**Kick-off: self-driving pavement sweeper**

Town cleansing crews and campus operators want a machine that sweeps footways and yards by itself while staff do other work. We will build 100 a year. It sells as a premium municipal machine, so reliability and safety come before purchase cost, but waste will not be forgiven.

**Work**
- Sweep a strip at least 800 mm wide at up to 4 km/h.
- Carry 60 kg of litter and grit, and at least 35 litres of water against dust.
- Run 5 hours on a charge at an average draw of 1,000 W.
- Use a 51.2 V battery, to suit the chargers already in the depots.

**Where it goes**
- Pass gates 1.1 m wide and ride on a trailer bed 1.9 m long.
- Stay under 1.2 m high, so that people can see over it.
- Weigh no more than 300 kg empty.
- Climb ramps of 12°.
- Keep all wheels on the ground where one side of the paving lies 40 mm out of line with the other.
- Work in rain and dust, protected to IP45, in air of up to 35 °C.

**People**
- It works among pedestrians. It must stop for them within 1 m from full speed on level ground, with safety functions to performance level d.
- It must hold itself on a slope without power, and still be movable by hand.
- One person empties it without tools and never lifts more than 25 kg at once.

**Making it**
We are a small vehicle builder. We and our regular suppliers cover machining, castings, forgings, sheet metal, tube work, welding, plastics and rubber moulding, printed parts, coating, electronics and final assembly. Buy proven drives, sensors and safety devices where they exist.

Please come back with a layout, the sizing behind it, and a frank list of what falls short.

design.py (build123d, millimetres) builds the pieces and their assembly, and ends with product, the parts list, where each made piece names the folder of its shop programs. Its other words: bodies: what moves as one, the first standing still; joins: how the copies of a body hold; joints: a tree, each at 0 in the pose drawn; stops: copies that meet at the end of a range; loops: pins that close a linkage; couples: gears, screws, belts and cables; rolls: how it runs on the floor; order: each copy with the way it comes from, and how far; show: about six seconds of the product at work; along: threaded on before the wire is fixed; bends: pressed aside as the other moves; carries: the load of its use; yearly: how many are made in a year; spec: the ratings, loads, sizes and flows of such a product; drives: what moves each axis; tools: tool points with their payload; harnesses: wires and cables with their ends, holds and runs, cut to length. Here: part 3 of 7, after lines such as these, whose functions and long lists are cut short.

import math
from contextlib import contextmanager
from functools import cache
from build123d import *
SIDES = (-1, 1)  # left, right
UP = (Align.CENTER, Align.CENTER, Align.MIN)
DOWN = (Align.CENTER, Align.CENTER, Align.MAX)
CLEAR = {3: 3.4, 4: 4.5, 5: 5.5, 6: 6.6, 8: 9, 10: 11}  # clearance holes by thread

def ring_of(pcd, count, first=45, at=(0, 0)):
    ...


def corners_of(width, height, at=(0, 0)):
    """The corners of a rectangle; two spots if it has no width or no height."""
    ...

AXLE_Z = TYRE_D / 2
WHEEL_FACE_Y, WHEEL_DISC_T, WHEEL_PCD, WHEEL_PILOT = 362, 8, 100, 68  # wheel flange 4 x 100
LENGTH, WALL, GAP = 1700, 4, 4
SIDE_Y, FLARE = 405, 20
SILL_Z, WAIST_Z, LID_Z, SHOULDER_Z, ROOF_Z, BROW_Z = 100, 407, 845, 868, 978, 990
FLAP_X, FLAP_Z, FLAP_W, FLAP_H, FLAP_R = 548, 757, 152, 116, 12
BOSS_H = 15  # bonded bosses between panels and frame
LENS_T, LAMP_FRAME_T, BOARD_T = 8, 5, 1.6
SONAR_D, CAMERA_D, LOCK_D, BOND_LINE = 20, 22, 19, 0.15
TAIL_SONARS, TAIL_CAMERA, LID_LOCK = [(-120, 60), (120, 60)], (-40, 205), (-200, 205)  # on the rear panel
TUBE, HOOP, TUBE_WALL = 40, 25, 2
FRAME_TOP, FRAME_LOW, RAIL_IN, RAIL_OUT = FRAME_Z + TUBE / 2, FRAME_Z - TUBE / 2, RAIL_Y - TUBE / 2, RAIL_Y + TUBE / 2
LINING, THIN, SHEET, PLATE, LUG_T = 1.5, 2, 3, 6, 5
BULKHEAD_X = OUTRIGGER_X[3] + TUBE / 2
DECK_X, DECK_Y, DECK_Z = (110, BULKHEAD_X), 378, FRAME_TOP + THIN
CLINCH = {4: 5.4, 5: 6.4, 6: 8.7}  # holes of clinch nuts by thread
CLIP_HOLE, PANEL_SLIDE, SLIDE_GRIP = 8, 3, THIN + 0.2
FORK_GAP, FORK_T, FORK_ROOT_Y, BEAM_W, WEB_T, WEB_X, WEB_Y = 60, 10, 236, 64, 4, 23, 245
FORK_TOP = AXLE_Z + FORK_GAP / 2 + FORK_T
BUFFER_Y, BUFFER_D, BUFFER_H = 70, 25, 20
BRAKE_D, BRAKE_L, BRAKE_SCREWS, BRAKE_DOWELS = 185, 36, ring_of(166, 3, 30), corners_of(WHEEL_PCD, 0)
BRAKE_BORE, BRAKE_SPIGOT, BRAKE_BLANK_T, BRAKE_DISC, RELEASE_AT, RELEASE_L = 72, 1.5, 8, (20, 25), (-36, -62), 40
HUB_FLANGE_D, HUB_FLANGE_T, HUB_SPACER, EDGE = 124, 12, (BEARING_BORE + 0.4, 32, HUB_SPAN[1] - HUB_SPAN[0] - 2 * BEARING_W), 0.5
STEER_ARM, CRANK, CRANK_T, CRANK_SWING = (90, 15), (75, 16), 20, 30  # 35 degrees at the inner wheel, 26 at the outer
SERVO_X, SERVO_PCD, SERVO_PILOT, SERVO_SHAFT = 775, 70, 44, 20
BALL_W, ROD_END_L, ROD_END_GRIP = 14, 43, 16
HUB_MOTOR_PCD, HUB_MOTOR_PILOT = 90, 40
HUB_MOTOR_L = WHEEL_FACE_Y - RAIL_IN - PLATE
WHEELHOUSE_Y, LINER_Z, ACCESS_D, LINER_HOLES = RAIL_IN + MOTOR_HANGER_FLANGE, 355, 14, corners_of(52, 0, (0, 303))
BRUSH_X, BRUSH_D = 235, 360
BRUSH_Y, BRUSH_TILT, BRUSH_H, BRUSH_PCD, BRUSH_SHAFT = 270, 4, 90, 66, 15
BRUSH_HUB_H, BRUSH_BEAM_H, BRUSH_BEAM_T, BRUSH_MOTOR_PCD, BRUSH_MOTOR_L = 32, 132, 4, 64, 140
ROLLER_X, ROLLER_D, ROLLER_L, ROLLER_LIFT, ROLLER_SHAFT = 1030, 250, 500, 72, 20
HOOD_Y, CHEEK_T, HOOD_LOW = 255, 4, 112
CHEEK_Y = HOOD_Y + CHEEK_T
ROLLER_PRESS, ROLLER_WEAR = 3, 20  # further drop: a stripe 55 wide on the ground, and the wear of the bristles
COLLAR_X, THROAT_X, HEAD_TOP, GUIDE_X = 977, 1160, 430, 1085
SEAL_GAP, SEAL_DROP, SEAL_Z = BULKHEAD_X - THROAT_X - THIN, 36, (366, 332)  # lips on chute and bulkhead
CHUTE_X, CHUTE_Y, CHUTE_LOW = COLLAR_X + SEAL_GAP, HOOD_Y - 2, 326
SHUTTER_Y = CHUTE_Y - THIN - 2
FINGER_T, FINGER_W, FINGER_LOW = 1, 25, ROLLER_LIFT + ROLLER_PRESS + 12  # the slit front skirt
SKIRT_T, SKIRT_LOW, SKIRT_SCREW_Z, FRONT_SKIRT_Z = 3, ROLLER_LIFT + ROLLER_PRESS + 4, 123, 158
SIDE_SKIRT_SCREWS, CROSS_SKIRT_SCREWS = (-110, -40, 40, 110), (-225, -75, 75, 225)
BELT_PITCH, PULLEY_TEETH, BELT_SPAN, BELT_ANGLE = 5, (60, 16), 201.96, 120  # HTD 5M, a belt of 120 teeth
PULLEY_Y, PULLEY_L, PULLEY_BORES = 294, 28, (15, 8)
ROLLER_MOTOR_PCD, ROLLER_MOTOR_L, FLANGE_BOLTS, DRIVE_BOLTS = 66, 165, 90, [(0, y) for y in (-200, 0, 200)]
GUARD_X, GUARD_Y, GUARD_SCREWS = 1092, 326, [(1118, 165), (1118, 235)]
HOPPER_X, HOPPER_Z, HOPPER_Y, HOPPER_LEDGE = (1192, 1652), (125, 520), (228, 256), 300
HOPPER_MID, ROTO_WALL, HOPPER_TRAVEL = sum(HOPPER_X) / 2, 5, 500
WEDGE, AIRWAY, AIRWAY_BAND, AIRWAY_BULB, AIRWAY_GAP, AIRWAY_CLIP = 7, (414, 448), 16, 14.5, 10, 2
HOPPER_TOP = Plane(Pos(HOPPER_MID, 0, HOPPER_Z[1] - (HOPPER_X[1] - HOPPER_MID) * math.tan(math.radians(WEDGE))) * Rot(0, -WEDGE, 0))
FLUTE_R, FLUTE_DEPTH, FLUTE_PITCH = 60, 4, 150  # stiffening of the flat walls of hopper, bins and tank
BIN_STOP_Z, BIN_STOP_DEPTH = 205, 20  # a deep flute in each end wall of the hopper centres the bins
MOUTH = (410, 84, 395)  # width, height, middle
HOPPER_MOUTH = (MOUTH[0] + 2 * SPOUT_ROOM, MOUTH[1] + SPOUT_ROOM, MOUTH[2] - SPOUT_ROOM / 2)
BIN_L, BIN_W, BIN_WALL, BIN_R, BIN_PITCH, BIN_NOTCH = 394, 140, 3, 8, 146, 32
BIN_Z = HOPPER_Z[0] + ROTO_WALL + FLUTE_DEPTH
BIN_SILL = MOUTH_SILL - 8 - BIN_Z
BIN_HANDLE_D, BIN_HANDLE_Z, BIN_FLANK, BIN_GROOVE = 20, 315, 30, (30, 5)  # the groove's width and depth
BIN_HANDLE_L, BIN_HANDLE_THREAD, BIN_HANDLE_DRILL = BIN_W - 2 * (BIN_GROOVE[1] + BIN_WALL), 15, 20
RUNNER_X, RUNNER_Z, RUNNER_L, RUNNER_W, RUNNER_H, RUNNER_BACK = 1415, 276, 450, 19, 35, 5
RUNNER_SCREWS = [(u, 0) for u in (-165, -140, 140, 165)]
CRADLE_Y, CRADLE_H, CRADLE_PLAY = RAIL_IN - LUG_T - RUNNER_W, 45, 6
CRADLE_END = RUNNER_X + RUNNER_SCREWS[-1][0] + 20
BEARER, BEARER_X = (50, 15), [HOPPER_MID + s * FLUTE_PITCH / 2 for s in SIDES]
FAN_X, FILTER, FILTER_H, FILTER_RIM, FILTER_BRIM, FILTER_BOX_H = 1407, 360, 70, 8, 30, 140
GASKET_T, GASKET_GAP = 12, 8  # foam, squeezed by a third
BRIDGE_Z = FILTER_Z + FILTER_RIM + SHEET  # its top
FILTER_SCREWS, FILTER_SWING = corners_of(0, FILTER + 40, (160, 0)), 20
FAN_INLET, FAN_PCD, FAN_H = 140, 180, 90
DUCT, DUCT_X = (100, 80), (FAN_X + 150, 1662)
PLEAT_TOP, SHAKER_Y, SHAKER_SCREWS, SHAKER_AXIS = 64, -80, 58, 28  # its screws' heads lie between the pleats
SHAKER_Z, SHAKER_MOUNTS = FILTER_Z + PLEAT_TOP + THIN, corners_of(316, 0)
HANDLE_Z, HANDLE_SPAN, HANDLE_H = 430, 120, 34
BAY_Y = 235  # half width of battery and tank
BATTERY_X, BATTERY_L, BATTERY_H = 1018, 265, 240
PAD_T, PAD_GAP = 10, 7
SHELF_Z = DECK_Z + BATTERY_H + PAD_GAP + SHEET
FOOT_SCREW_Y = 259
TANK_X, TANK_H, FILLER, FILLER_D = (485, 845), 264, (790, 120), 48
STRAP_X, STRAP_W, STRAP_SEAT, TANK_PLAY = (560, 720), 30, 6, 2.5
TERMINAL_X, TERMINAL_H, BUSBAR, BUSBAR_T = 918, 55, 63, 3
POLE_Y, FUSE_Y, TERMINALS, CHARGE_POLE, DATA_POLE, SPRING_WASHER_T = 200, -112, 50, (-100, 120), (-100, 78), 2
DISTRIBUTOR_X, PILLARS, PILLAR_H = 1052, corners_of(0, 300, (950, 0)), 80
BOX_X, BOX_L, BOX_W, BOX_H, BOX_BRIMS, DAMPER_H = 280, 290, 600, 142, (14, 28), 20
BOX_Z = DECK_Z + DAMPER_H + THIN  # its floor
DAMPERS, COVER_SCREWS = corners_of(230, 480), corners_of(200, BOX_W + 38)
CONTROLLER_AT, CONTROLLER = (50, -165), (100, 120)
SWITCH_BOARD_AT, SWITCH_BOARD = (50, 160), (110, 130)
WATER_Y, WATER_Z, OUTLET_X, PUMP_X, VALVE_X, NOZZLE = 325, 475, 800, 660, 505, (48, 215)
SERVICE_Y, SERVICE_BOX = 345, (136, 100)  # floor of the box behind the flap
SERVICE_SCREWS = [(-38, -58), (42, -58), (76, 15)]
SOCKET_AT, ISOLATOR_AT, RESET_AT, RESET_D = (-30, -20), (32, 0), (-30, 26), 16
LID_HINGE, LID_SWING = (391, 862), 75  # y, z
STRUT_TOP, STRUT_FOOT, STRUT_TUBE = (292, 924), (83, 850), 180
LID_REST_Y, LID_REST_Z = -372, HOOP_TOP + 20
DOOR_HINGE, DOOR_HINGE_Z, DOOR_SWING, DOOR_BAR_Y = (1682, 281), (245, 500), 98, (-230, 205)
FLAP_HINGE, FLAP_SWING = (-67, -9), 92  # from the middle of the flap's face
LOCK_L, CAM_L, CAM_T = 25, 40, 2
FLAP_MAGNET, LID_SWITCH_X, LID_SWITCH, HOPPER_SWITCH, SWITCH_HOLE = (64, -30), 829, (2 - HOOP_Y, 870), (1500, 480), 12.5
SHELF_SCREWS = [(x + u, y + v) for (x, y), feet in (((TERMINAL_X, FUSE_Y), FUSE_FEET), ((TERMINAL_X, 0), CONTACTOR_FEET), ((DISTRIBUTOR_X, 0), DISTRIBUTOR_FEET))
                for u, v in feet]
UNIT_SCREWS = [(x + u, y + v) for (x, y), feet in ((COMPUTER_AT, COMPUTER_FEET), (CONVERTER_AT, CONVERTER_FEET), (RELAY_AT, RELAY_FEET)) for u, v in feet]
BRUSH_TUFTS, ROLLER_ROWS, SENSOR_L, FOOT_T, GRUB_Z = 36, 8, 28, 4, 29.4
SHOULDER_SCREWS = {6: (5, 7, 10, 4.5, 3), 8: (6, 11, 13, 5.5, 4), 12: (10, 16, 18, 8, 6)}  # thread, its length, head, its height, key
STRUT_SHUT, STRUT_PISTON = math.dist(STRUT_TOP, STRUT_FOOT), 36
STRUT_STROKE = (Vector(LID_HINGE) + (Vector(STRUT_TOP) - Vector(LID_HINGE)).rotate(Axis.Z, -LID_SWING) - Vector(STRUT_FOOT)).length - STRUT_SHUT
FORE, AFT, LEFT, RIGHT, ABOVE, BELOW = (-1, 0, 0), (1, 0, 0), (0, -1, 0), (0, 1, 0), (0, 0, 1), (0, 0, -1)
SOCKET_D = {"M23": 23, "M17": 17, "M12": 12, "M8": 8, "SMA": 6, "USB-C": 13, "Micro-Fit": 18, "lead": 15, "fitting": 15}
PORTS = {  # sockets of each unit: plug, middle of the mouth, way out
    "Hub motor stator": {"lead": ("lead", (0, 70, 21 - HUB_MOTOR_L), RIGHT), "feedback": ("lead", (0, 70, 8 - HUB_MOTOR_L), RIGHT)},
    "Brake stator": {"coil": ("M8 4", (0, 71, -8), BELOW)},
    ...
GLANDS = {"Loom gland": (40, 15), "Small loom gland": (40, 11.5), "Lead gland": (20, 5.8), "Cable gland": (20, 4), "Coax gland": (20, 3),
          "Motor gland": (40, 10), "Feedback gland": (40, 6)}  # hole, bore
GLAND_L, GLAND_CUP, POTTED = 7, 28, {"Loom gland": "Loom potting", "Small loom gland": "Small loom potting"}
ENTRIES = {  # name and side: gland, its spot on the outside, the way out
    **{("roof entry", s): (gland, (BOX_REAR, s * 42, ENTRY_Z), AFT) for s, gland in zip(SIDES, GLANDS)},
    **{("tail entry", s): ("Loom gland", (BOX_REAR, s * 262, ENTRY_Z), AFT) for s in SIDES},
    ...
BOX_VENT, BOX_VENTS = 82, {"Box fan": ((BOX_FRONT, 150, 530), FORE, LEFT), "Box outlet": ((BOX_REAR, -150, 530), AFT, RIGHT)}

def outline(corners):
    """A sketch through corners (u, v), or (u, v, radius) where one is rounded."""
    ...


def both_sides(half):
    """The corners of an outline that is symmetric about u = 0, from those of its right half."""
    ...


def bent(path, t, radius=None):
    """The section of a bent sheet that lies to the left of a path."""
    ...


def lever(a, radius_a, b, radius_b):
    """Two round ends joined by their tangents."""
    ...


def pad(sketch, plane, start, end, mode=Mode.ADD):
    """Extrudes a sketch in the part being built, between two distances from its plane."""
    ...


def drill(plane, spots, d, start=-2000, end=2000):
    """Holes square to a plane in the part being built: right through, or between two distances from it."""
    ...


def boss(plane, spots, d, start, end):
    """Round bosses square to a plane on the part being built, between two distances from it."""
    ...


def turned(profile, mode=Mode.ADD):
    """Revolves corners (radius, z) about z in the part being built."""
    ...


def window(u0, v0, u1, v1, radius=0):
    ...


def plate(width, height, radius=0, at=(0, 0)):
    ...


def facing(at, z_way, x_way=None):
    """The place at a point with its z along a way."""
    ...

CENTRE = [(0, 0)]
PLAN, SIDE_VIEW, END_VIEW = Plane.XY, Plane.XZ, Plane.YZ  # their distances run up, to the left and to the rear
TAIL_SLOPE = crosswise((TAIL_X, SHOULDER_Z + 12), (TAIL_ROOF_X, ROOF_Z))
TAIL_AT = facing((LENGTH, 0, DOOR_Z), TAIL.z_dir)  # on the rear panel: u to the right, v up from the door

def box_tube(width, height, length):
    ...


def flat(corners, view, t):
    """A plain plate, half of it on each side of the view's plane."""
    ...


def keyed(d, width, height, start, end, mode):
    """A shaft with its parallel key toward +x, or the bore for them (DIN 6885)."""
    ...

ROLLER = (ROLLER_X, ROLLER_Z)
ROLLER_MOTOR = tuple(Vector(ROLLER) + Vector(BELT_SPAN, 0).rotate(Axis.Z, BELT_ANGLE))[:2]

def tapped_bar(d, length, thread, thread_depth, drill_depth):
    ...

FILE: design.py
def make_throat_plate():
    """Its tongue slides in the chute: level with the sill of the hopper's mouth at work, it shuts the mouth as the head rises."""
    with BuildPart() as wall:
        pad(outline(both_sides([(HOOD_Y, HOOD_LOW), (HOOD_Y, CHUTE_LOW - 4), (SHUTTER_Y, CHUTE_LOW - 4, 1), (SHUTTER_Y, HEAD_TOP, 4)])), END_VIEW, 0, THIN)
        drill(END_VIEW, [(y, SKIRT_SCREW_Z) for y in CROSS_SKIRT_SCREWS], CLEAR[5])
    return wall.part


def make_chute():
    """Hangs from the deck into the open top of the head, and leads to the hopper's mouth."""
    with BuildPart() as chute:
        pad(bent([(x, y) for y, x in both_sides([(CHUTE_Y, BULKHEAD_X), (CHUTE_Y, CHUTE_X)])], THIN), PLAN, CHUTE_LOW, FRAME_TOP)
    return chute.part


GUIDE_RUN = (THROAT_X - 5 - GUIDE_X, MOUTH[0] / 2 + THIN - CHUTE_Y)


def make_litter_guide():
    """Turns what the roller's end throws into the mouth."""
    length = math.hypot(*GUIDE_RUN)
    return flat([(0, -60), (length, -MOUTH[1] - 6, 4), (length, 0), (0, 0)], SIDE_VIEW, THIN)


def skirt(screws, length, t=SKIRT_T, slits=()):
    """It is moved up in its slots as the roller wears."""
    with BuildPart() as strip:
        pad(window(screws[0] - 28, -length, screws[-1] + 28, 10, 2), PLAN, 0, t)
        with BuildSketch():
            with Locations(*[(u, -ROLLER_WEAR / 2) for u in screws]):
                SlotCenterToCenter(ROLLER_WEAR, CLEAR[5], rotation=90)
            for u in slits:
                with Locations((u, -length)):
                    SlotOverall(2 * (length - 11), 1.5, rotation=90)
        extrude(amount=t, mode=Mode.SUBTRACT)
    return strip.part


def make_side_skirt():
    return skirt(SIDE_SKIRT_SCREWS, SKIRT_SCREW_Z - SKIRT_LOW)


def make_front_skirt():
    """Small litter passes under it, and cups and leaves push its fingers aside. For a can the head lifts a moment; the can then rides between two rows of bristles."""
    return skirt(CROSS_SKIRT_SCREWS, FRONT_SKIRT_Z - FINGER_LOW, FINGER_T, [FINGER_W * (k + 0.5) for k in range(-9, 9)])


def make_back_skirt():
    return skirt(CROSS_SKIRT_SCREWS, SKIRT_SCREW_Z - SKIRT_LOW)


def skirt_clamp(screws):
    with BuildPart() as strip:
        pad(window(screws[0] - 28, -10, screws[-1] + 28, 10, 2), PLAN, 0, THIN)
        drill(PLAN, [(u, 0) for u in screws], CLEAR[5])
    return strip.part


def make_side_clamp():
    return skirt_clamp(SIDE_SKIRT_SCREWS)


def make_cross_clamp():
    return skirt_clamp(CROSS_SKIRT_SCREWS)


def roller_shaft_profile():
    r, seat, end = ROLLER_SHAFT / 2 - 0.01, PULLEY_BORES[0] / 2 - 0.01, PULLEY_Y + PULLEY_L
    return [(0, -PULLEY_Y), (r - 1, -PULLEY_Y), (r, 1 - PULLEY_Y), (r, PULLEY_Y - 1), (r - 1, PULLEY_Y), (seat, PULLEY_Y), (seat, end - 1), (seat - 1, end), (0, end)]


def make_roller_shaft():
    with BuildPart() as shaft:
        turned(roller_shaft_profile())
        with BuildSketch(END_VIEW.offset(PULLEY_BORES[0] / 2 - 3)):  # DIN 6885 keyseat
            with Locations((0, PULLEY_Y + PULLEY_L / 2)):
                SlotOverall(20, 5, rotation=90)
        extrude(amount=5, mode=Mode.SUBTRACT)
        drill(END_VIEW, DRIVE_BOLTS, 6)
    return shaft.part


def make_belt_guard():
    (x, z), (top_x, top_z) = ROLLER, ROLLER_MOTOR
    with BuildPart() as guard:
        pad(bent([(top_x - 40, GUARD_Y), (GUARD_X, GUARD_Y), (GUARD_X, CHEEK_Y), (GUARD_X + 40, CHEEK_Y)], THIN), PLAN, z - 50, top_z + 22)
        pad(outline([(GUARD_X + 50, z - 50), (GUARD_X + 50, z + 56), (GUARD_X - 25, z + 56, 15), (top_x + 12, top_z + 22, 15),
                     (top_x - 32, top_z + 22, 15), (x - 48, z - 50, 30)]),
            SIDE_VIEW, -400, 0, Mode.INTERSECT)
        drill(SIDE_VIEW, GUARD_SCREWS, CLEAR[4])
    return guard.part


# ---------------------------------------------------------------- hopper, filter box and tank

def flutes(plane, spots, out, inset, depth=FLUTE_DEPTH):
    """Round grooves along the plane's normal in the part being built, at spots on a wall that faces out."""
    lift = FLUTE_R - depth
    drill(plane, [(u + out[0] * lift, v + out[1] * lift) for u, v in spots], 2 * (FLUTE_R + inset))


@cache
def hopper_form(inset):
    (front, rear), (low, top), (narrow, wide) = HOPPER_X, HOPPER_Z, HOPPER_Y
    half = [(narrow - inset, low + inset, 14 - inset), (narrow - inset, HOPPER_LEDGE + inset, 6 + inset),
            (wide - inset, HOPPER_LEDGE + inset, 9 - inset), (wide - inset, top + 10)]
    with BuildPart() as body:
        pad(outline(both_sides(half)), END_VIEW, front + inset, rear - inset)
        split(bisect_by=HOPPER_TOP.offset(-inset), keep=Keep.BOTTOM)
        fillet(body.edges().filter_by(Axis((0, 0, 0), HOPPER_TOP.x_dir)), 12 - inset)
        flutes(SIDE_VIEW, [(rear, BIN_STOP_Z + FLUTE_PITCH)], (1, 0), inset)
        for s, x in zip(SIDES, HOPPER_X):
            flutes(SIDE_VIEW, [(x, BIN_STOP_Z)], (s, 0), inset, BIN_STOP_DEPTH)
        for k in (0, -1):  # each end wall: the edges of its flutes, then its bottom edge
            fillet(body.edges().filter_by(Axis.Y).group_by(Axis.X)[k].filter_by_position(Axis.Y, -1, 1).sort_by(Axis.Z)[1:-1], 30 - inset)
            fillet(body.edges().filter_by(Axis.Y).group_by(Axis.X)[k].sort_by(Axis.Z)[0], 10 - inset)
        flutes(SIDE_VIEW, [(x, low) for x in BEARER_X], (0, -1), inset)
    return body.part


def make_hopper():
    """The airtight tub round the bins; it lifts off its cradle to be tipped and rinsed.
    The door's buffer keeps its front wall against the cradle, so the moulding's scatter in length doesn't reach the mouth's gasket."""
    with BuildPart() as hopper:
        add(hopper_form(0))
        add(hopper_form(ROTO_WALL), mode=Mode.SUBTRACT)
        pad(plate(*HOPPER_MOUTH[:2], BIN_R, (0, HOPPER_MOUTH[2])), END_VIEW, HOPPER_X[0], HOPPER_X[0] + 10, Mode.SUBTRACT)
        pad(plate(*AIRWAY, 12), HOPPER_TOP, -10, 1, Mode.SUBTRACT)
        drill(END_VIEW, corners_of(HANDLE_SPAN, 0, (0, HANDLE_Z)), CLEAR[6], HOPPER_X[1] - 10, HOPPER_X[1])
        drill(SIDE_VIEW, [HOPPER_SWITCH], SWITCH_HOLE, 0, 500)
    return hopper.part


BIN_TOP = Plane(Pos(-HOPPER_MID, 0, -BIN_Z) * HOPPER_TOP.offset(-ROTO_WALL).location)


@cache
def bin_form(inset):
    """Three flat grooves stiffen each side."""
    end, side, depth = BIN_L / 2 - inset, BIN_W / 2 - inset, BIN_GROOVE[1]
    floor = BIN_GROOVE[0] / 2 + inset * math.tan(math.radians(BIN_FLANK / 2))
    brink = floor + depth / math.tan(math.radians(BIN_FLANK))
    groove = both_sides([(-brink, side, 2 * BIN_R - inset), (-floor, side - depth, BIN_R + inset)])
    half = [(-end, side, 1.5 * BIN_R - inset), *[(k * BIN_L / 4 + u, v, r) for k in (-1, 0, 1) for u, v, r in groove], (end, side, 1.5 * BIN_R - inset)]
    with BuildPart() as body:
        pad(outline([*half, *[(u, -v, r) for u, v, r in half[::-1]]]), PLAN, inset, HOPPER_Z[1])
        split(bisect_by=BIN_TOP.offset(-inset), keep=Keep.BOTTOM)
        for k in (0, -1):
            fillet(body.faces().sort_by(Axis.Z)[k].edges(), BIN_R - inset)
    return body.part


@cache
def make_bin():
    """Its front is cut down to pass under the spout. The screws of its handle lie sunk in the grooves of its sides."""
    width, end = BIN_W - 2 * (BIN_GROOVE[1] + BIN_R + 1), BIN_L / 2 - BIN_R - 2
    with BuildPart() as tub:
        add(bin_form(0))
        add(bin_form(BIN_WALL), mode=Mode.SUBTRACT)
        pad(window(-BIN_L, BIN_SILL, BIN_NOTCH - BIN_L / 2, HOPPER_Z[1]), SIDE_VIEW, -BIN_W, BIN_W, Mode.SUBTRACT)
        pad(window(-BIN_L, -width / 2, end, width / 2, 15), PLAN, BIN_HANDLE_Z - BIN_HANDLE_D, HOPPER_Z[1], Mode.SUBTRACT)
        drill(SIDE_VIEW, [(0, BIN_HANDLE_Z)], CLEAR[6])
    return tub.part


def make_bin_handle():
    """A full bin hangs from it by both side walls, which it keeps apart."""
    return tapped_bar(BIN_HANDLE_D, BIN_HANDLE_L, 6, BIN_HANDLE_THREAD, BIN_HANDLE_DRILL)


def make_cradle():
    """Joins the two runners; the hopper's ledges lie on its edges."""
    with BuildPart() as cradle:
        path = both_sides([(CRADLE_Y, CRADLE_END), (CRADLE_Y, HOPPER_X[0] - SHEET)])
        pad(bent([(x, y) for y, x in path], SHEET), PLAN, HOPPER_LEDGE - CRADLE_H, HOPPER_LEDGE)
        drill(SIDE_VIEW, [(RUNNER_X + u, RUNNER_Z) for u, _ in RUNNER_SCREWS], CLEAR[6])
    return cradle.part


def make_cradle_stop():
    """Butt welded to an end of the cradle, it turns in behind the hopper."""
    rear = HOPPER_X[1] + CRADLE_PLAY - CRADLE_END
    with BuildPart() as stop:
        pad(bent([(rear + SHEET, -40), (rear + SHEET, 0), (0, 0)], SHEET), PLAN, -CRADLE_H / 2, CRADLE_H / 2)
    return stop.part


def make_cradle_bearer():
    """Carries the hopper's floor under one of the two flutes that the bins stand on."""
    return box_tube(*BEARER, 2 * (CRADLE_Y - SHEET))


def make_bearer_strap():
    return flat(both_sides([(15, HOPPER_Z[0] - BEARER[1]), (15, HOPPER_LEDGE - CRADLE_H)]), SIDE_VIEW, SHEET)


def gasket(width, height, band, t):
    with BuildPart() as seal:
        pad(plate(width + 2 * band, height + 2 * band, 12 + band), PLAN, 0, t)
        pad(plate(width, height, 12), PLAN, 0, t, Mode.SUBTRACT)
    return seal.part


def make_mouth_gasket():
    return gasket(HOPPER_MOUTH[0] + 6, HOPPER_MOUTH[1] + 6, 11, GASKET_T)


def make_airway_gasket():
    """The sponge bulb of the edge seal. It is squeezed 4.5 mm, and the hopper's height strays by 2."""
    length, width = (size - 2 * AIRWAY_CLIP for size in AIRWAY)
    with BuildPart() as seal:
        pad(plate(length + 2 * AIRWAY_BAND, width + 2 * AIRWAY_BAND, 10 + AIRWAY_BAND), PLAN, 0, AIRWAY_BULB)
        pad(plate(length, width, 10), PLAN, 0, AIRWAY_BULB, Mode.SUBTRACT)
        fillet(seal.edges().group_by(Axis.Z)[-1], 3)
    return seal.part


def make_gasket_carrier():
    """The hard part of the edge seal, which grips the rim of the hopper's top opening."""
    with BuildPart() as carrier:
        pad(plate(*AIRWAY, 12), PLAN, -ROTO_WALL, 0)
        pad(plate(AIRWAY[0] + 12, AIRWAY[1] + 12, 18), PLAN, -ROTO_WALL - AIRWAY_CLIP, -ROTO_WALL)
        pad(plate(*(size - 2 * AIRWAY_CLIP for size in AIRWAY), 10), PLAN, -AIRWAY_BAND, 0, Mode.SUBTRACT)
    return carrier.part


def make_shaker_bar():
    """Lies across the crests of the filter's pleats and beats them; it hangs from the filter box on two rubber mounts."""
    ear, mount = BRIDGE_Z + FILTER_BOX_H - 2 * THIN - DAMPER_H - SHAKER_Z, SHAKER_MOUNTS[0][0]
    with BuildPart() as bar:
        pad(bent(both_sides([(mount - 14, ear), (mount + 20, ear), (mount + 20, -THIN)]), THIN), SIDE_VIEW, -20, 20)
        drill(PLAN, SHAKER_MOUNTS, CLEAR[6])
        drill(PLAN, corners_of(SHAKER_SCREWS, 0), CLEAR[5])
    return bar.part


def hat(half, height, brim, t):
    """The section of a cover that stands on two outward feet; half is its inside."""
    return bent(both_sides([(-half - brim, 0), (-half, 0), (-half, height - t)]), t)


def make_filter_box():
    half = FILTER / 2 + 2
    with BuildPart() as box:
        for view in (SIDE_VIEW, END_VIEW):
            pad(hat(half, FILTER_BOX_H, 28, THIN), view, 2 * THIN - half, half - 2 * THIN)
        drill(PLAN, CENTRE, FAN_INLET)
        drill(PLAN, ring_of(FAN_PCD, 4), CLEAR[5])
        drill(PLAN, [(u, SHAKER_Y) for u, _ in SHAKER_MOUNTS], CLEAR[6])
        drill(SIDE_VIEW, [(0, SHAKER_Z + SHAKER_AXIS - BRIDGE_Z)], GLANDS["Cable gland"][0], 0, 500)
        drill(PLAN, FILTER_SCREWS, CLINCH[5])
    return box.part


def make_fan_gasket():
    with BuildPart() as ring:
        Cylinder(FAN_PCD / 2 + 15, GASKET_T, align=UP)
        drill(PLAN, CENTRE, FAN_INLET)
        drill(PLAN, ring_of(FAN_PCD, 4), 10)
    return ring.part


def make_exhaust_duct():
    return box_tube(*DUCT, DUCT_X[1] - DUCT_X[0])


@cache
def tank_form(inset):
    with BuildPart() as body:
        pad(window(TANK_X[0] + inset, inset - BAY_Y, TANK_X[1] - inset, BAY_Y - inset), PLAN, inset, TANK_H - inset)
        fillet(body.edges(), 16 - inset)
        half, shift = STRAP_W / 2 + 2, 0.6 * inset
        seat = outline(both_sides([(half + shift, -STRAP_SEAT, 3 + inset), (half + 3 + shift, 0, 7 - inset), (half + 9, 0), (half + 9, 5)]))
        for x in STRAP_X:  # seats of the straps
            pad(Pos(x, TANK_H - inset) * seat, SIDE_VIEW, -BAY_Y, BAY_Y, Mode.SUBTRACT)
        with Locations((*FILLER, TANK_H - 10)):
            Cone(FILLER_D / 2 + 12 - inset, FILLER_D / 2 + 11 - inset, 28 - inset, align=UP)
        fillet(body.edges().group_by(Axis.Z)[-1], 7 - inset)
        fillet([edge for edge in body.edges() if edge.is_closed and abs(edge.center().Z - TANK_H + inset) < 0.01], 2 + inset)
        flutes(SIDE_VIEW, corners_of(FLUTE_PITCH, 0, (sum(TANK_X) / 2, 0)), (0, -1), inset)
        for s, x in zip(SIDES, TANK_X):
            flutes(PLAN, corners_of(0, FLUTE_PITCH, (x, 0)), (s, 0), inset)
            flutes(PLAN, [(sum(STRAP_X) / 2, s * BAY_Y)], (0, s), inset)
    return body.part


def make_tank():
    with BuildPart() as tank:
        add(tank_form(0))
        add(tank_form(ROTO_WALL), mode=Mode.SUBTRACT)
        drill(PLAN, [FILLER], FILLER_D, TANK_H, TANK_H + 30)
        drill(SIDE_VIEW, [(OUTLET_X, WATER_Z - DECK_Z)], 16, -BAY_Y, 10 - BAY_Y)
    return tank.part


def make_tank_strap():
    with BuildPart() as strap:
        pad(hat(BAY_Y + PAD_GAP, TANK_H - STRAP_SEAT + THIN, 27, THIN), END_VIEW, -STRAP_W / 2, STRAP_W / 2)
        drill(PLAN, corners_of(0, 2 * FOOT_SCREW_Y), CLEAR[6])
    return strap.part

# ---------------------------------------------------------------- carriers of the electrics

def make_power_shelf():
    """Holds the battery down, and carries fuse, contactor and distributor."""
    height, half = SHELF_Z - DECK_Z, BATTERY_L / 2 + 1
    with BuildPart() as shelf:
        pad(hat(BAY_Y + 1, height, 33, SHEET), END_VIEW, 3 * SHEET - half, half - 3 * SHEET)
        pad(bent(both_sides([(-half, height - 28), (-half, height - SHEET)]), SHEET), SIDE_VIEW, -150, 150)
        pad(plate(170, 140, 25, (0, height / 2)), SIDE_VIEW, -300, 300, Mode.SUBTRACT)
        drill(PLAN, corners_of(200, 2 * FOOT_SCREW_Y), CLEAR[6])
        drill(PLAN, [*corners_of(0, 2 * POLE_Y, (TERMINAL_X - BATTERY_X, 0)), CHARGE_POLE], 36)
        drill(PLAN, [DATA_POLE], 24)
        drill(PLAN, [(x - BATTERY_X, y) for x, y in SHELF_SCREWS], CLINCH[4])
        drill(PLAN, [(x - BATTERY_X, y) for x, y in PILLARS], CLINCH[6])
    return shelf.part


def foam_pad(length, width):
    with BuildPart() as foam:
        pad(plate(length, width, 4), PLAN, 0, PAD_T)
    return foam.part


def make_battery_pad():
    return foam_pad(160, 80)


def make_tank_pad():
    """Takes up the scatter of the moulding inside a strap."""
    return foam_pad(120, STRAP_W - 2)


def make_terminal_cover():
    """Keeps tools and spilt water off the poles and busbars."""
    with BuildPart() as cover:
        pad(window(TERMINAL_X - 16, -POLE_Y - 25, TERMINAL_X + BUSBAR + 20, POLE_Y + 25, 8), PLAN, 0, SHEET)
        pad(window(TERMINAL_X - 40, DATA_POLE[1] - 16, TERMINAL_X + 21, CHARGE_POLE[1] + 22, 15), PLAN, 0, SHEET, Mode.SUBTRACT)
        pad(plate(24, 24, 8, (TERMINAL_X - 19, 0)), PLAN, 0, SHEET, Mode.SUBTRACT)  # the plug of the contactor's coil
        drill(PLAN, PILLARS, CLEAR[6])
    return cover.part


def make_busbar():
    with BuildPart() as bar:
        pad(plate(BUSBAR + 22, 20, 4), PLAN, 0, BUSBAR_T)
        drill(PLAN, corners_of(BUSBAR, 0), CLEAR[8])
    return bar.part


def board_holes(size, at=(0, 0)):
    return corners_of(size[0] - 10, size[1] - 10, at)


def make_electronics_box():
    with BuildPart() as box:
        for view, half, other, brim in ((SIDE_VIEW, BOX_L / 2, BOX_W / 2, BOX_BRIMS[0]), (END_VIEW, BOX_W / 2, BOX_L / 2, BOX_BRIMS[1])):
            wall = -half - THIN
            pad(bent(both_sides([(-half - brim, BOX_H - THIN), (wall, BOX_H - THIN), (wall, -THIN)]), THIN), view, 2 * THIN - other, other - 2 * THIN)
        drill(PLAN, DAMPERS, CLEAR[6])
        drill(PLAN, COVER_SCREWS + UNIT_SCREWS, CLINCH[4])
        drill(PLAN, board_holes(CONTROLLER, CONTROLLER_AT) + board_holes(SWITCH_BOARD, SWITCH_BOARD_AT), 4.2)
        for kind, at, out in ENTRIES.values():
            drill(Plane(Vector(at) - (BOX_X, 0, BOX_Z), z_dir=out), CENTRE, GLANDS[kind][0], -THIN, 0)
        for at, out, across in BOX_VENTS.values():
            pad(plate(BOX_VENT, BOX_VENT, 3), Plane(Vector(at) - (BOX_X, 0, BOX_Z), across, out), -THIN, 0, Mode.SUBTRACT)
    return box.part


def make_box_gasket():
    with BuildPart() as seal:
        pad(plate(BOX_L + 24, BOX_W + 24, 8), PLAN, 0, GASKET_T)
        pad(plate(BOX_L - 8, BOX_W - 8, 6), PLAN, 0, GASKET_T, Mode.SUBTRACT)
    return seal.part


def make_box_cover():
    """Its edges hang over the gasket, and shed what drips through the body's seams."""
    edge = -BOX_L / 2 - BOX_BRIMS[0] - 1
    with BuildPart() as cover:
        pad(bent(both_sides([(edge, -20), (edge, 0)]), THIN), SIDE_VIEW, -BOX_W / 2 - BOX_BRIMS[1], BOX_W / 2 + BOX_BRIMS[1])
        drill(PLAN, COVER_SCREWS, CLEAR[4])
    return cover.part


def circuit_board(size):
    with BuildPart() as board:
        pad(plate(*size, 3), PLAN, 0, BOARD_T)
        drill(PLAN, board_holes(size), 3.2)
    return board.part


def make_controller_board():
    return circuit_board(CONTROLLER)


def make_switch_board():
    return circuit_board(SWITCH_BOARD)


# ---------------------------------------------------------------- charge flap, and what carries lid and door

FLAP_AT = facing((FLAP_X, -SIDE_Y, FLAP_Z), (0, -1, 0))  # the middle of its face: u rearward, v up, z outward


def make_charge_flap():
    u, z = FLAP_HINGE
    with BuildPart() as flap:
        pad(plate(FLAP_W, FLAP_H, FLAP_R), PLAN, -WALL, 0)
        fillet(flap.edges().group_by(Axis.Z)[-1], 1)
        drill(PLAN, [(FLAP_W / 2 + 15, 0)], 40, -WALL, -1.8)  # a fingernail hooks under here
        for start, end in ((25.3, 35), (-35, -25.3)):  # knuckles
            pad(outline([(u - 4, -2), (u - 4, z - 4, 3.9), (u + 4, z - 4, 3.9), (u + 4, -2)]), SIDE_VIEW, start, end)
        drill(SIDE_VIEW, [FLAP_HINGE], 3.2)
        boss(PLAN, [FLAP_MAGNET], 14, -9, -2)
        drill(PLAN, [FLAP_MAGNET], 10.2, -9, -6)
    return flap.part


def make_service_box():
    (u, z), seat, floor = FLAP_HINGE, -WALL - BOSS_H, SERVICE_Y - SIDE_Y
    width, height = SERVICE_BOX
    with BuildPart() as box:
        pad(window(-width / 2, -height / 2 - 15, width / 2 + 15, height / 2 + 8, 6), PLAN, seat, seat + 3)
        pad(plate(width, height, 6), PLAN, floor, seat)
        pad(plate(width - 6, height - 6, 3), PLAN, floor + 3, 0, Mode.SUBTRACT)
        pad(outline([(u - 1, seat - 6), (u + 4, seat), (u + 4, z + 4, 3.9), (u - 4, z + 4, 3.9), (u - 4, seat + 3), (u - 1, seat + 1)]), SIDE_VIEW, -25, 25)
        drill(SIDE_VIEW, [FLAP_HINGE], 3.1, 15, 25)
        drill(SIDE_VIEW, [FLAP_HINGE], 3.1, -25, -15)
        boss(PLAN, [FLAP_MAGNET], 14, seat + 0.5, -9)
        drill(PLAN, [FLAP_MAGNET], 10.2, -13, -9)  # 1 mm between the magnets leaves about 8 N
        drill(PLAN, SERVICE_SCREWS, CLEAR[4])
        drill(PLAN, [SOCKET_AT, ISOLATOR_AT], 30.4)
        drill(PLAN, [RESET_AT], RESET_D + 0.4)
    return box.part


def make_lid_rib():
    (y, z), top, corner = LID_HINGE, ROOF_Z - WALL, SIDE_Y + SHOULDER_Z - 11
    with BuildPart() as rib:
        pad(bent([(-28, top), (0, top), (0, top - 20)][::-1], SHEET), SIDE_VIEW, -255, 255)
        pad(outline([(corner - top + 10, top - 10, 10), (y + 9, z, 6), (y, z - 9, 6), (STRUT_TOP[0] + 38, STRUT_TOP[1] - 12, 20),
                     (STRUT_TOP[0] - 10, STRUT_TOP[1] - 12, 8),
                     (STRUT_TOP[0] - 14, top - 36, 5), (-280, top - 36, 20), (LID_REST_Y + 12, LID_REST_Z, 3), (LID_REST_Y - 14, LID_REST_Z, 3),
                     (LID_REST_Y - 14, corner + LID_REST_Y - 14, 10), (top - 10 - corner, top - 10, 10)]), END_VIEW, -SHEET, 0)
        drill(END_VIEW, [LID_HINGE], 6)
        drill(END_VIEW, [STRUT_TOP], 5)
        drill(END_VIEW, [LID_SWITCH], SWITCH_HOLE)
    return rib.part


def make_lid_keeper():
    """Hangs from the lid's rear slope."""
    slope, cam = TAIL_SLOPE.offset(-WALL), (TAIL_AT * Pos(LID_LOCK[0], LID_LOCK[1] - 9, -LOCK_L - CAM_T)).position
    x = round(cam.X) - 14
    on_slope = [(u, slope.origin.Z - (u - slope.origin.X) * slope.z_dir.X / slope.z_dir.Z) for u in (x, x - 28)]
    with BuildPart() as keeper:
        pad(bent([(x + 24, round(cam.Z - 0.2, 1)), (x, round(cam.Z - 0.2, 1)), *on_slope], SHEET), SIDE_VIEW, -11, 11)
    return keeper.part


def make_door_bar():
    """Takes the push of the hopper's gasket from the buffer to hinge and lock."""
    return box_tube(HOOP, HOOP, DOOR_BAR_Y[1] - DOOR_BAR_Y[0])


def make_door_hinge():
    reach = LENGTH - WALL - DOOR_HINGE[0]
    with BuildPart() as leaf:
        pad(bent([(-10, 0), (reach, 0), (reach, 40)], SHEET), SIDE_VIEW, -8, 70)
        pad(outline([(-8, 8, 7.5), (-8, -20, 10), (4, -70), (reach, -70), (reach, 8)]), PLAN, 0, 40, Mode.INTERSECT)
        drill(PLAN, CENTRE, 6)
    return leaf.part


# ---------------------------------------------------------------- standard parts

def hexagon(across, start, end, mode=Mode.ADD):
    pad(outline(ring_of(across / math.cos(math.pi / 6), 6, 0)), PLAN, start, end, mode)


def shank(d, length):
    return [(0, -length), (d / 2 - 0.5, -length), (d / 2, 0.5 - length), (d / 2, 0)]


@cache
def cap_screw(d, length):
    """ISO 4762"""
    head, key = {4: (7, 3), 5: (8.5, 4), 6: (10, 5), 8: (13, 6), 10: (16, 8)}[d]
    with BuildPart() as screw:
        turned([*shank(d, length), (head / 2, 0), (head / 2, 0.9 * d), (head / 2 - 0.1 * d, d), (0, d)])
        hexagon(key, 0.45 * d, d, Mode.SUBTRACT)
    return screw.part


@cache
def button_screw(d, length):
    """ISO 7380"""
    head, height, key = {3: (5.7, 1.65, 2), 4: (7.6, 2.2, 2.5), 5: (9.5, 2.75, 3), 6: (10.5, 3.3, 4), 8: (14, 4.4, 5), 10: (17.5, 5.5, 6)}[d]
    with BuildPart() as screw:
        turned([*shank(d, length), (head / 2, 0), (head / 2, 0.2 * height), (0.42 * head, 0.52 * height), (0.62 * key, height), (0, height)])
        hexagon(key, 0.4 * height, height, Mode.SUBTRACT)
    return screw.part


@cache
def shoulder_screw(d, grip):
    """ISO 7379"""
    thread, length, head, height, key = SHOULDER_SCREWS[d]
    with BuildPart() as screw:
        turned([*[(r, z - grip) for r, z in shank(thread, length)], (d / 2 - 0.02, -grip), (d / 2 - 0.02, 0), (head / 2, 0), (head / 2, height), (0, height)])
        hexagon(key, height / 2, height, Mode.SUBTRACT)
    return screw.part


def make_filter_screw():
    """DIN 316"""
    with BuildPart() as screw:
        turned([*shank(5, 16), (5.5, 0), (4.5, 6), (0, 6)])
        pad(outline(both_sides([(4, 1), (13, 6, 2), (12, 13, 2), (3, 6)])), SIDE_VIEW, -1, 1)
    return screw.part


def tapping_screw(d, length):
    with BuildPart() as screw:
        turned([(0, -length), (0.4, -length), (d / 2, 3 - length), (d / 2, 0), (3.7, 0), (3.7, 1.9), (2.5, 3.2), (0, 3.2)])
    return screw.part


@cache
def lock_nut(d):
    """ISO 7040"""
    across, height, overall = {5: (8, 4.7, 6.2), 6: (10, 5.2, 7), 10: (16, 8.4, 11.4), 12: (18, 10.8, 14.4), 16: (24, 14.8, 19.6)}[d]
    with BuildPart() as nut:
        hexagon(across, 0, height)
        turned([(0, height), (0.47 * across, height), (0.4 * across, overall), (0, overall)])
        drill(PLAN, CENTRE, d)
    return nut.part


@cache
def thin_nut(d, across, height):
    with BuildPart() as nut:
        hexagon(across, 0, height)
        drill(PLAN, CENTRE, d)
    return nut.part


@cache
def ring(bore, d, height):
    with BuildPart() as part:
        Cylinder(d / 2, height, align=UP)
        drill(PLAN, CENTRE, bore)
    return part.part


@cache
def flanged(bore, d, length, flange, t):
    """A bush or clinch nut: its flange stands on z = 0 and its body goes down."""
    with BuildPart() as part:
        turned([(bore / 2, -length), (d / 2, -length), (d / 2, 0), (flange / 2, 0), (flange / 2, t), (bore / 2, t)])
    return part.part


@cache
def make_panel_boss():
    with BuildPart() as part:
        turned([(0, 0), (14, 0), (14, -1.5), (6, -1.5), (6, -BOSS_H), (3, -BOSS_H), (3, -2), (0, -2)])
    return part.part


@cache
def make_panel_clip():
    r, seat = CLIP_HOLE / 2 - 0.1, -BOSS_H - THIN - 0.1
    with BuildPart() as clip:
        turned([(0, 0), (14, 0), (14, -2), (6, -2), (6, -BOSS_H), (r, -BOSS_H), (r, seat), (r + 0.5, seat - 0.5), (r - 1, seat - 6), (0, seat - 6)])
        pad(plate(4, 14), PLAN, seat - 6, -5, Mode.SUBTRACT)
    return clip.part


@cache
def make_access_plug():
    """Shuts the hole for a driver in a wheelhouse wall"""
    neck = ACCESS_D / 2
    with BuildPart() as plug:
        turned([(0, -LINING - 3), (neck - 1, -LINING - 3), (neck + 0.7, -LINING), (neck, -LINING), (neck, 0), (neck + 2.5, 0), (neck + 2.5, 2, 1), (0, 2)])
    return plug.part


def grommet(hole, bore):
    r = hole / 2
    with BuildPart() as part:
        turned([(bore / 2, -3), (r, -3), (r + 1.2, -1), (r + 1.2, 0), (r, 0), (r, THIN), (r + 2, THIN), (r + 2, THIN + 2), (bore / 2, THIN + 2)])
    return part.part


@cache
def gland(hole, bore, cup=0):
    r = hole / 2
    with BuildPart() as part:
        turned([(bore / 2, -THIN - 3), (r - 1, -THIN - 3), (r + 0.8, -THIN - 0.5), (r + 0.8, -THIN), (r, -THIN), (r, 0), (r + 4, 0), (r + 2, GLAND_L), (bore / 2, GLAND_L)])
        if cup:
            drill(PLAN, CENTRE, cup, -THIN - 1, GLAND_L)
    return part.part


def make_pillar():
    with BuildPart() as pillar:
        hexagon(10, 0, PILLAR_H)
        turned([*shank(6, 10), (0, 0)])
        drill(PLAN, CENTRE, 6, PILLAR_H - 12, PILLAR_H)
    return pillar.part


def make_throat_seal():
    """A slanting lip that wipes the head's collar or throat plate, which presses it back by 0.3 to 7 mm over the lift."""
    with BuildPart() as seal:
        pad(bent([(1.5 - SEAL_GAP, -SEAL_DROP), (0, 0), (0, 14)], THIN), SIDE_VIEW, -SHUTTER_Y, SHUTTER_Y)
    return seal.part


def make_sealant_bead():
    with BuildPart() as bead:
        Box(3 * THIN, 3 * THIN, FILTER_BOX_H, align=UP)
    return bead.part


def make_box_bead():
    """Fills a corner slit of the electronics box, from its inner corner outward."""
    with BuildPart() as bead:
        pad(window(-2 * THIN, -2 * THIN, THIN, THIN), PLAN, -THIN, BOX_H)
    return bead.part


def make_pole_link():
    """Copper braid between two pressed ends: its loop lets the battery shift in its bay."""
    with BuildPart() as braid:
        pad(bent(both_sides([(-BUSBAR / 2 - 11, 0), (-18, 0), (-8, 12)]), BUSBAR_T), SIDE_VIEW, -10, 10)
        drill(PLAN, corners_of(BUSBAR, 0), CLEAR[8])
    return braid.part


@cache
def peg(d, height):
    with BuildPart() as part:
        Cylinder(d / 2, height, align=UP)
    return part.part


def make_beam_buffer():
    with BuildPart() as buffer:
        Cylinder(BUFFER_D / 2, BUFFER_H, align=UP)
        Cylinder(3, FORK_T, align=DOWN)
    return buffer.part


def make_damper():
    with BuildPart() as damper:
        Cylinder(10, DAMPER_H, align=UP)
        Cylinder(3, 18, align=DOWN)
        drill(PLAN, CENTRE, 6, DAMPER_H - 6, DAMPER_H)
    return damper.part


def make_rod_end():
    with BuildPart() as body:
        Cylinder(13, 10.5)
        boss(END_VIEW, CENTRE, 15, 11.5, ROD_END_L)
        pad(outline(ring_of(19.6, 6, 0)), END_VIEW, ROD_END_L - 6.5, ROD_END_L)
        drill(END_VIEW, CENTRE, 10, ROD_END_L - 20, ROD_END_L)
        Sphere(9.555, mode=Mode.SUBTRACT)
    return body.part


def make_rod_end_ball():
    with BuildPart() as ball:
        Sphere(9.525)
        Box(20, 20, BALL_W, mode=Mode.INTERSECT)
        drill(PLAN, CENTRE, 10)
    return ball.part


def make_flange_bearing():
    """UCFL204"""
    with BuildPart() as housing:
        for s in SIDES:
            pad(lever((0, 0), 30, (s * FLANGE_BOLTS / 2, 0), 11.5), PLAN, 0, 12)
        Cylinder(28, 25.5, align=UP)
        drill(PLAN, CENTRE, 28.3)
        drill(PLAN, CENTRE, 34.1, 10.95, 19.05)
        drill(PLAN, corners_of(FLANGE_BOLTS, 0), 12)
    return housing.part


def make_flange_bearing_ring():
    with BuildPart() as inner:
        boss(PLAN, CENTRE, 28.2, 2.3, 33.3)
        boss(PLAN, CENTRE, 34, 11, 19)
        drill(PLAN, CENTRE, ROLLER_SHAFT)
        drill(SIDE_VIEW, [(0, GRUB_Z)], 6, 0, 20)
    return inner.part


def pitch_radius(teeth):
    return teeth * BELT_PITCH / math.tau


def pulley(teeth, bore, hub):
    """In the part being built: flanges and teeth from z = 0, then the hub with a set screw toward -y."""
    r = pitch_radius(teeth) - 0.57
    flanks = [(r - depth, (k * BELT_PITCH + along) / pitch_radius(teeth)) for k in range(teeth) for along, depth in ((-1.8, 0), (-1.2, 2.2), (1.2, 2.2), (1.8, 0))]
    pad(outline([(radius * math.cos(a), radius * math.sin(a)) for radius, a in flanks]), PLAN, 1.5, 18.5)
    boss(PLAN, CENTRE, 2 * r + 5, 0, 1.5)
    boss(PLAN, CENTRE, 2 * r + 5, 18.5, 20)
    boss(PLAN, CENTRE, hub, 20, PULLEY_L)
    drill(PLAN, CENTRE, bore)
    drill(SIDE_VIEW, [(0, PULLEY_L - 4)], 4, 0, hub)


def make_roller_pulley():
    with BuildPart() as wheel:
        pulley(PULLEY_TEETH[0], PULLEY_BORES[0], 40)
        keyed(PULLEY_BORES[0], 5, 2.3, 0, PULLEY_L, Mode.SUBTRACT)
    return wheel.part


def make_motor_pulley():
    with BuildPart() as wheel:
        pulley(PULLEY_TEETH[1], PULLEY_BORES[1], 20)
    return wheel.part


def set_screw(d, length):
    """ISO 4026"""
    with BuildPart() as screw:
        turned([*shank(d, length), (0, 0)])
        hexagon(d / 2, -2.5, 0, Mode.SUBTRACT)
    return screw.part


def make_pulley_key():
    with BuildPart() as key:
        with BuildSketch():
            SlotOverall(20, 5)
        extrude(amount=5)
    return key.part


def make_belt():
    big, small = (pitch_radius(teeth) for teeth in PULLEY_TEETH)
    with BuildPart() as belt:
        pad(lever((0, 0), big + 1.2, (BELT_SPAN, 0), small + 1.2), PLAN, 2.5, 17.5)
        pad(lever((0, 0), big - 0.57, (BELT_SPAN, 0), small - 0.57), PLAN, 0, 20, Mode.SUBTRACT)
    return belt.part


def make_strut_tube():
    """From the eye on the lid along +x."""
    with BuildPart() as tube:
        Cylinder(6, 6)
        boss(END_VIEW, CENTRE, 5.5, 4, 16)
        boss(END_VIEW, CENTRE, 15, 16, 16 + STRUT_TUBE)
        drill(END_VIEW, CENTRE, 12.1, 20, STRUT_PISTON + STRUT_STROKE)
        drill(END_VIEW, CENTRE, 6.1, 20, 16 + STRUT_TUBE)
        drill(PLAN, CENTRE, 6.05)
    return tube.part


def make_strut_rod():
    with BuildPart() as rod:
        boss(END_VIEW, CENTRE, 12, STRUT_PISTON - 8, STRUT_PISTON)
        boss(END_VIEW, CENTRE, 6, STRUT_PISTON, STRUT_SHUT - 12)
        boss(END_VIEW, CENTRE, 5.5, STRUT_SHUT - 12, STRUT_SHUT - 4)
        boss(PLAN, [(STRUT_SHUT, 0)], 12, -3, 3)
        drill(PLAN, [(STRUT_SHUT, 0)], 6.05)
    return rod.part


def make_lock_barrel():
    with BuildPart() as barrel:
        turned([(6.05, -LOCK_L + 0.1), (LOCK_D / 2, -LOCK_L + 0.1), (LOCK_D / 2, 0), (11.5, 0), (10, 3), (7.05, 3), (7.05, -3.1), (6.05, -3.1)])
    return barrel.part


def make_lock_plug():
    with BuildPart() as plug:
        turned([(0, -LOCK_L), (6, -LOCK_L), (6, -3), (7, -3), (7, 3), (0, 3)])
        pad(plate(8, 8), PLAN, -LOCK_L - CAM_T + 0.2, -LOCK_L)
        pad(plate(1.5, 8), PLAN, -8, 3, Mode.SUBTRACT)
        drill(PLAN, CENTRE, 4, -LOCK_L - CAM_T, 9 - LOCK_L)
    return plug.part


def make_lock_cam():
    with BuildPart() as cam:
        pad(window(-9, -9, CAM_L, 9, 5), PLAN, -LOCK_L - CAM_T, -LOCK_L)
        pad(plate(8.1, 8.1), PLAN, -LOCK_L - CAM_T, -LOCK_L, Mode.SUBTRACT)
    return cam.part


def runner_track():
    """The fixed or the moving rail of a telescopic runner: its back lies on z = 0, and the ends of its track are the stops."""
    with BuildPart() as rail:
        pad(plate(RUNNER_L, RUNNER_H), PLAN, 0, RUNNER_W / 2 - 0.3)
        pad(plate(RUNNER_L - 10, RUNNER_H - 7), PLAN, RUNNER_BACK, RUNNER_BACK + 3, Mode.SUBTRACT)
        pad(plate(RUNNER_L, RUNNER_H - 13), PLAN, RUNNER_BACK + 3, RUNNER_W, Mode.SUBTRACT)
        drill(PLAN, RUNNER_SCREWS, 6)
    return rail.part


def make_runner_middle():
    cage = RUNNER_L - 10 - HOPPER_TRAVEL / 2
    with BuildPart() as beam:
        pad(plate(RUNNER_L, RUNNER_H - 13.1), PLAN, RUNNER_BACK + 3.1, RUNNER_W - RUNNER_BACK - 3.1)
        for plane in (PLAN, Plane((0, 0, RUNNER_W), FORE, BELOW)):
            pad(plate(cage, RUNNER_H - 7.1, 0, (HOPPER_TRAVEL / 4, 0)), plane, RUNNER_BACK + 0.6, RUNNER_BACK + 2.95)
            pad(plate(cage, RUNNER_H - 13.1, 0, (HOPPER_TRAVEL / 4, 0)), plane, RUNNER_BACK + 2, RUNNER_W / 2)
    return beam.part


def make_door_buffer():
    """Squeezed by a third, it takes up the scatter of the hopper's length."""
    with BuildPart() as block:
        Box(80, 17, 28, align=UP)
    return block.part


def make_hopper_handle():
    half = HANDLE_SPAN / 2
    with BuildPart() as handle:
        pad(outline(both_sides([(half - 9, HANDLE_H - 9, 8), (half - 9, 0), (half + 9, 0), (half + 9, HANDLE_H, 14)])), SIDE_VIEW, -11, 11)
        drill(PLAN, corners_of(HANDLE_SPAN, 0), 6, 0, 14)
    return handle.part



def sockets(ports):
    """Draws a unit's round sockets, 8 long, in the part being built."""
    for kind, at, out in ports.values():
        boss(Plane(at, z_dir=out), CENTRE, SOCKET_D[kind.split()[0]], -9, 0)


def release_lever(plane):
    """A brake's hand release, in the part being built: a quarter turn latches it open, and opens its switch in the stop circuit. It is reached under the sill;
    drawn fixed"""
    boss(plane, CENTRE, 10, -2, 10)
    pad(lever((0, 0), 6, (RELEASE_L, 0), 4), plane, 10, 14)


def make_hub_motor_stator():
    with BuildPart() as stator:
        back = -HUB_MOTOR_L
        turned([(0, back - 5), (HUB_MOTOR_PILOT / 2 - 1, back - 5), (HUB_MOTOR_PILOT / 2, back - 4),
                (HUB_MOTOR_PILOT / 2, back), (62, back), (62, -62),  # brake and encoder
                (20, -62), (20, -52.9), (75, -52.9), (75, -18.1), (20, -18.1), (20, -6), (0, -6)])
        drill(PLAN, ring_of(HUB_MOTOR_PCD, 4), 10, back, back + 18)
        release_lever(Plane((0, -62, back + 18), AFT, LEFT))
        sockets(PORTS["Hub motor stator"])
    return stator.part


def make_hub_motor_rotor():
    with BuildPart() as rotor:
        turned([(20.05, -60), (88, -60, 6), (88, 0, 6), (WHEEL_PILOT / 2, 0), (WHEEL_PILOT / 2, 9), (WHEEL_PILOT / 2 - 1, 10), (0, 10), (0, -5),
                (20.05, -5), (20.05, -18), (76, -18), (76, -53), (20.05, -53)])
        drill(PLAN, ring_of(WHEEL_PCD, 4), 10, -16, 0)
    return rotor.part


def make_brake_stator():
    r, bore, lip, (near, far) = BRAKE_D / 2, BRAKE_BORE / 2, HUB_FLANGE_D / 2 + 2, BRAKE_DISC
    with BuildPart() as stator:
        turned([(bore + EDGE, 0), (r, 0), (r, BRAKE_L), (lip, BRAKE_L), (lip, far), (r - 6, far), (r - 6, near), (bore, near), (bore, EDGE)])
        drill(PLAN, BRAKE_SCREWS, 5, 0, 10)
        release_lever(Plane((*RELEASE_AT, 0), FORE, BELOW))
        sockets(PORTS["Brake stator"])
    return stator.part


def make_brake_rotor():
    """It floats along its dowels."""
    r, bore, near, far = BRAKE_D / 2 - 7, BRAKE_BORE / 2, BRAKE_DISC[0] + 0.15, BRAKE_DISC[1] - 0.15
    with BuildPart() as rotor:
        turned([(bore, near), (r, near), (r, far), (58, far), (58, far + 3), (bore, far + 3)])
        drill(PLAN, BRAKE_DOWELS, 8.1)
    return rotor.part


def geared_motor(d, length, pilot, pcd, thread, journal):
    """In the part being built: gearbox, motor and driver on z = 0, with the room of the output shaft."""
    r = d / 2
    turned([(0, -3), (pilot / 2, -3), (pilot / 2, 0), (r, 0), (r, 0.36 * length), (r - 3, 0.38 * length),
            (r - 3, 0.74 * length), (r, 0.76 * length), (r, length, 4), (0, length)])
    drill(PLAN, ring_of(pcd, 4), thread, 0, 2 * thread + 4)
    drill(PLAN, CENTRE, journal + 0.1, -40, 40)
    drill(PLAN, CENTRE, journal + 10, 19.9, 30.1)


def output_shaft(journal, reach):
    boss(PLAN, CENTRE, journal, -reach, 39)
    boss(PLAN, CENTRE, journal + 8, 20, 30)


def make_steering_servo():
    with BuildPart() as servo:
        geared_motor(90, 165, SERVO_PILOT, SERVO_PCD, 8, 26)
        sockets(PORTS["Steering servo"])
    return servo.part


def make_servo_shaft():
    reach = FORK_TOP - (AXLE_Z - FORK_T / 2 + CRANK_T)
    with BuildPart() as shaft:
        output_shaft(26, reach)
        keyed(SERVO_SHAFT - 0.02, 5.98, 2.5, 0.5 - reach - CRANK_T, -reach, Mode.ADD)
        drill(PLAN, CENTRE, 6, -reach - CRANK_T, 19 - reach - CRANK_T)
    return shaft.part


def make_brush_motor():
    with BuildPart() as motor:
        geared_motor(80, BRUSH_MOTOR_L, 40, BRUSH_MOTOR_PCD, 6, 20)
        sockets(PORTS["Brush motor"])
    return motor.part


def make_brush_shaft():
    reach = BRUSH_BEAM_H - BRUSH_H - BRUSH_HUB_H
    with BuildPart() as shaft:
        output_shaft(20, reach)
        keyed(BRUSH_SHAFT - 0.02, 4.98, 2, 0.5 - reach - BRUSH_HUB_H, -reach, Mode.ADD)
        drill(PLAN, CENTRE, 6, -reach - BRUSH_HUB_H, 19 - reach - BRUSH_HUB_H)
    return shaft.part


def brush_hub_profile():
    bore = BRUSH_SHAFT / 2
    return [(bore, 0), (42, 0), (42, 12), (18, 12), (18, BRUSH_HUB_H - 1), (17, BRUSH_HUB_H), (bore + 0.5, BRUSH_HUB_H), (bore, BRUSH_HUB_H - 0.5)]


def make_brush_hub():
    with BuildPart() as hub:
        turned(brush_hub_profile())
        keyed(BRUSH_SHAFT, 5, 2.3, 0, BRUSH_HUB_H, Mode.SUBTRACT)
        drill(PLAN, ring_of(BRUSH_PCD, 3, 60), 6)
    return hub.part


@cache
def make_disc_brush():
    r = BRUSH_D / 2
    with BuildPart() as brush:
        turned([(r, 0), (96, BRUSH_H - 15), (64, BRUSH_H - 15), (r - 55, 0)])
        with PolarLocations(r - 20, BRUSH_TUFTS, 180 / BRUSH_TUFTS):  # between the tufts
            Box(110, 3, 2 * BRUSH_H, mode=Mode.SUBTRACT)
        turned([(16, BRUSH_H - 8), (50, BRUSH_H - 8), (56, BRUSH_H - 16), (100, BRUSH_H - 16), (94, BRUSH_H), (16, BRUSH_H)])
        drill(PLAN, ring_of(BRUSH_PCD, 3, 60), CLEAR[6])
    return brush.part


@cache
def make_roller_brush():
    """One of two half shells. With the head raised, each drops off the shaft once its three bolts are out, and is drawn out under the skirts."""
    with BuildPart() as brush:
        Cylinder(32, ROLLER_L)
        split(bisect_by=END_VIEW.offset(0.5))
        for k in range(ROLLER_ROWS // 2):
            row = outline([(30, -3), (ROLLER_D / 2 - 0.2, -6), (ROLLER_D / 2 - 0.2, 6), (30, 3)])
            pad(Rot(0, 0, (k + 0.5) * 360 / ROLLER_ROWS - 90) * row, PLAN, 12 - ROLLER_L / 2, ROLLER_L / 2 - 12)
        drill(PLAN, CENTRE, ROLLER_SHAFT)
        drill(END_VIEW, DRIVE_BOLTS, CLEAR[6])
        drill(END_VIEW, DRIVE_BOLTS, 12, 22, 40)
    return brush.part
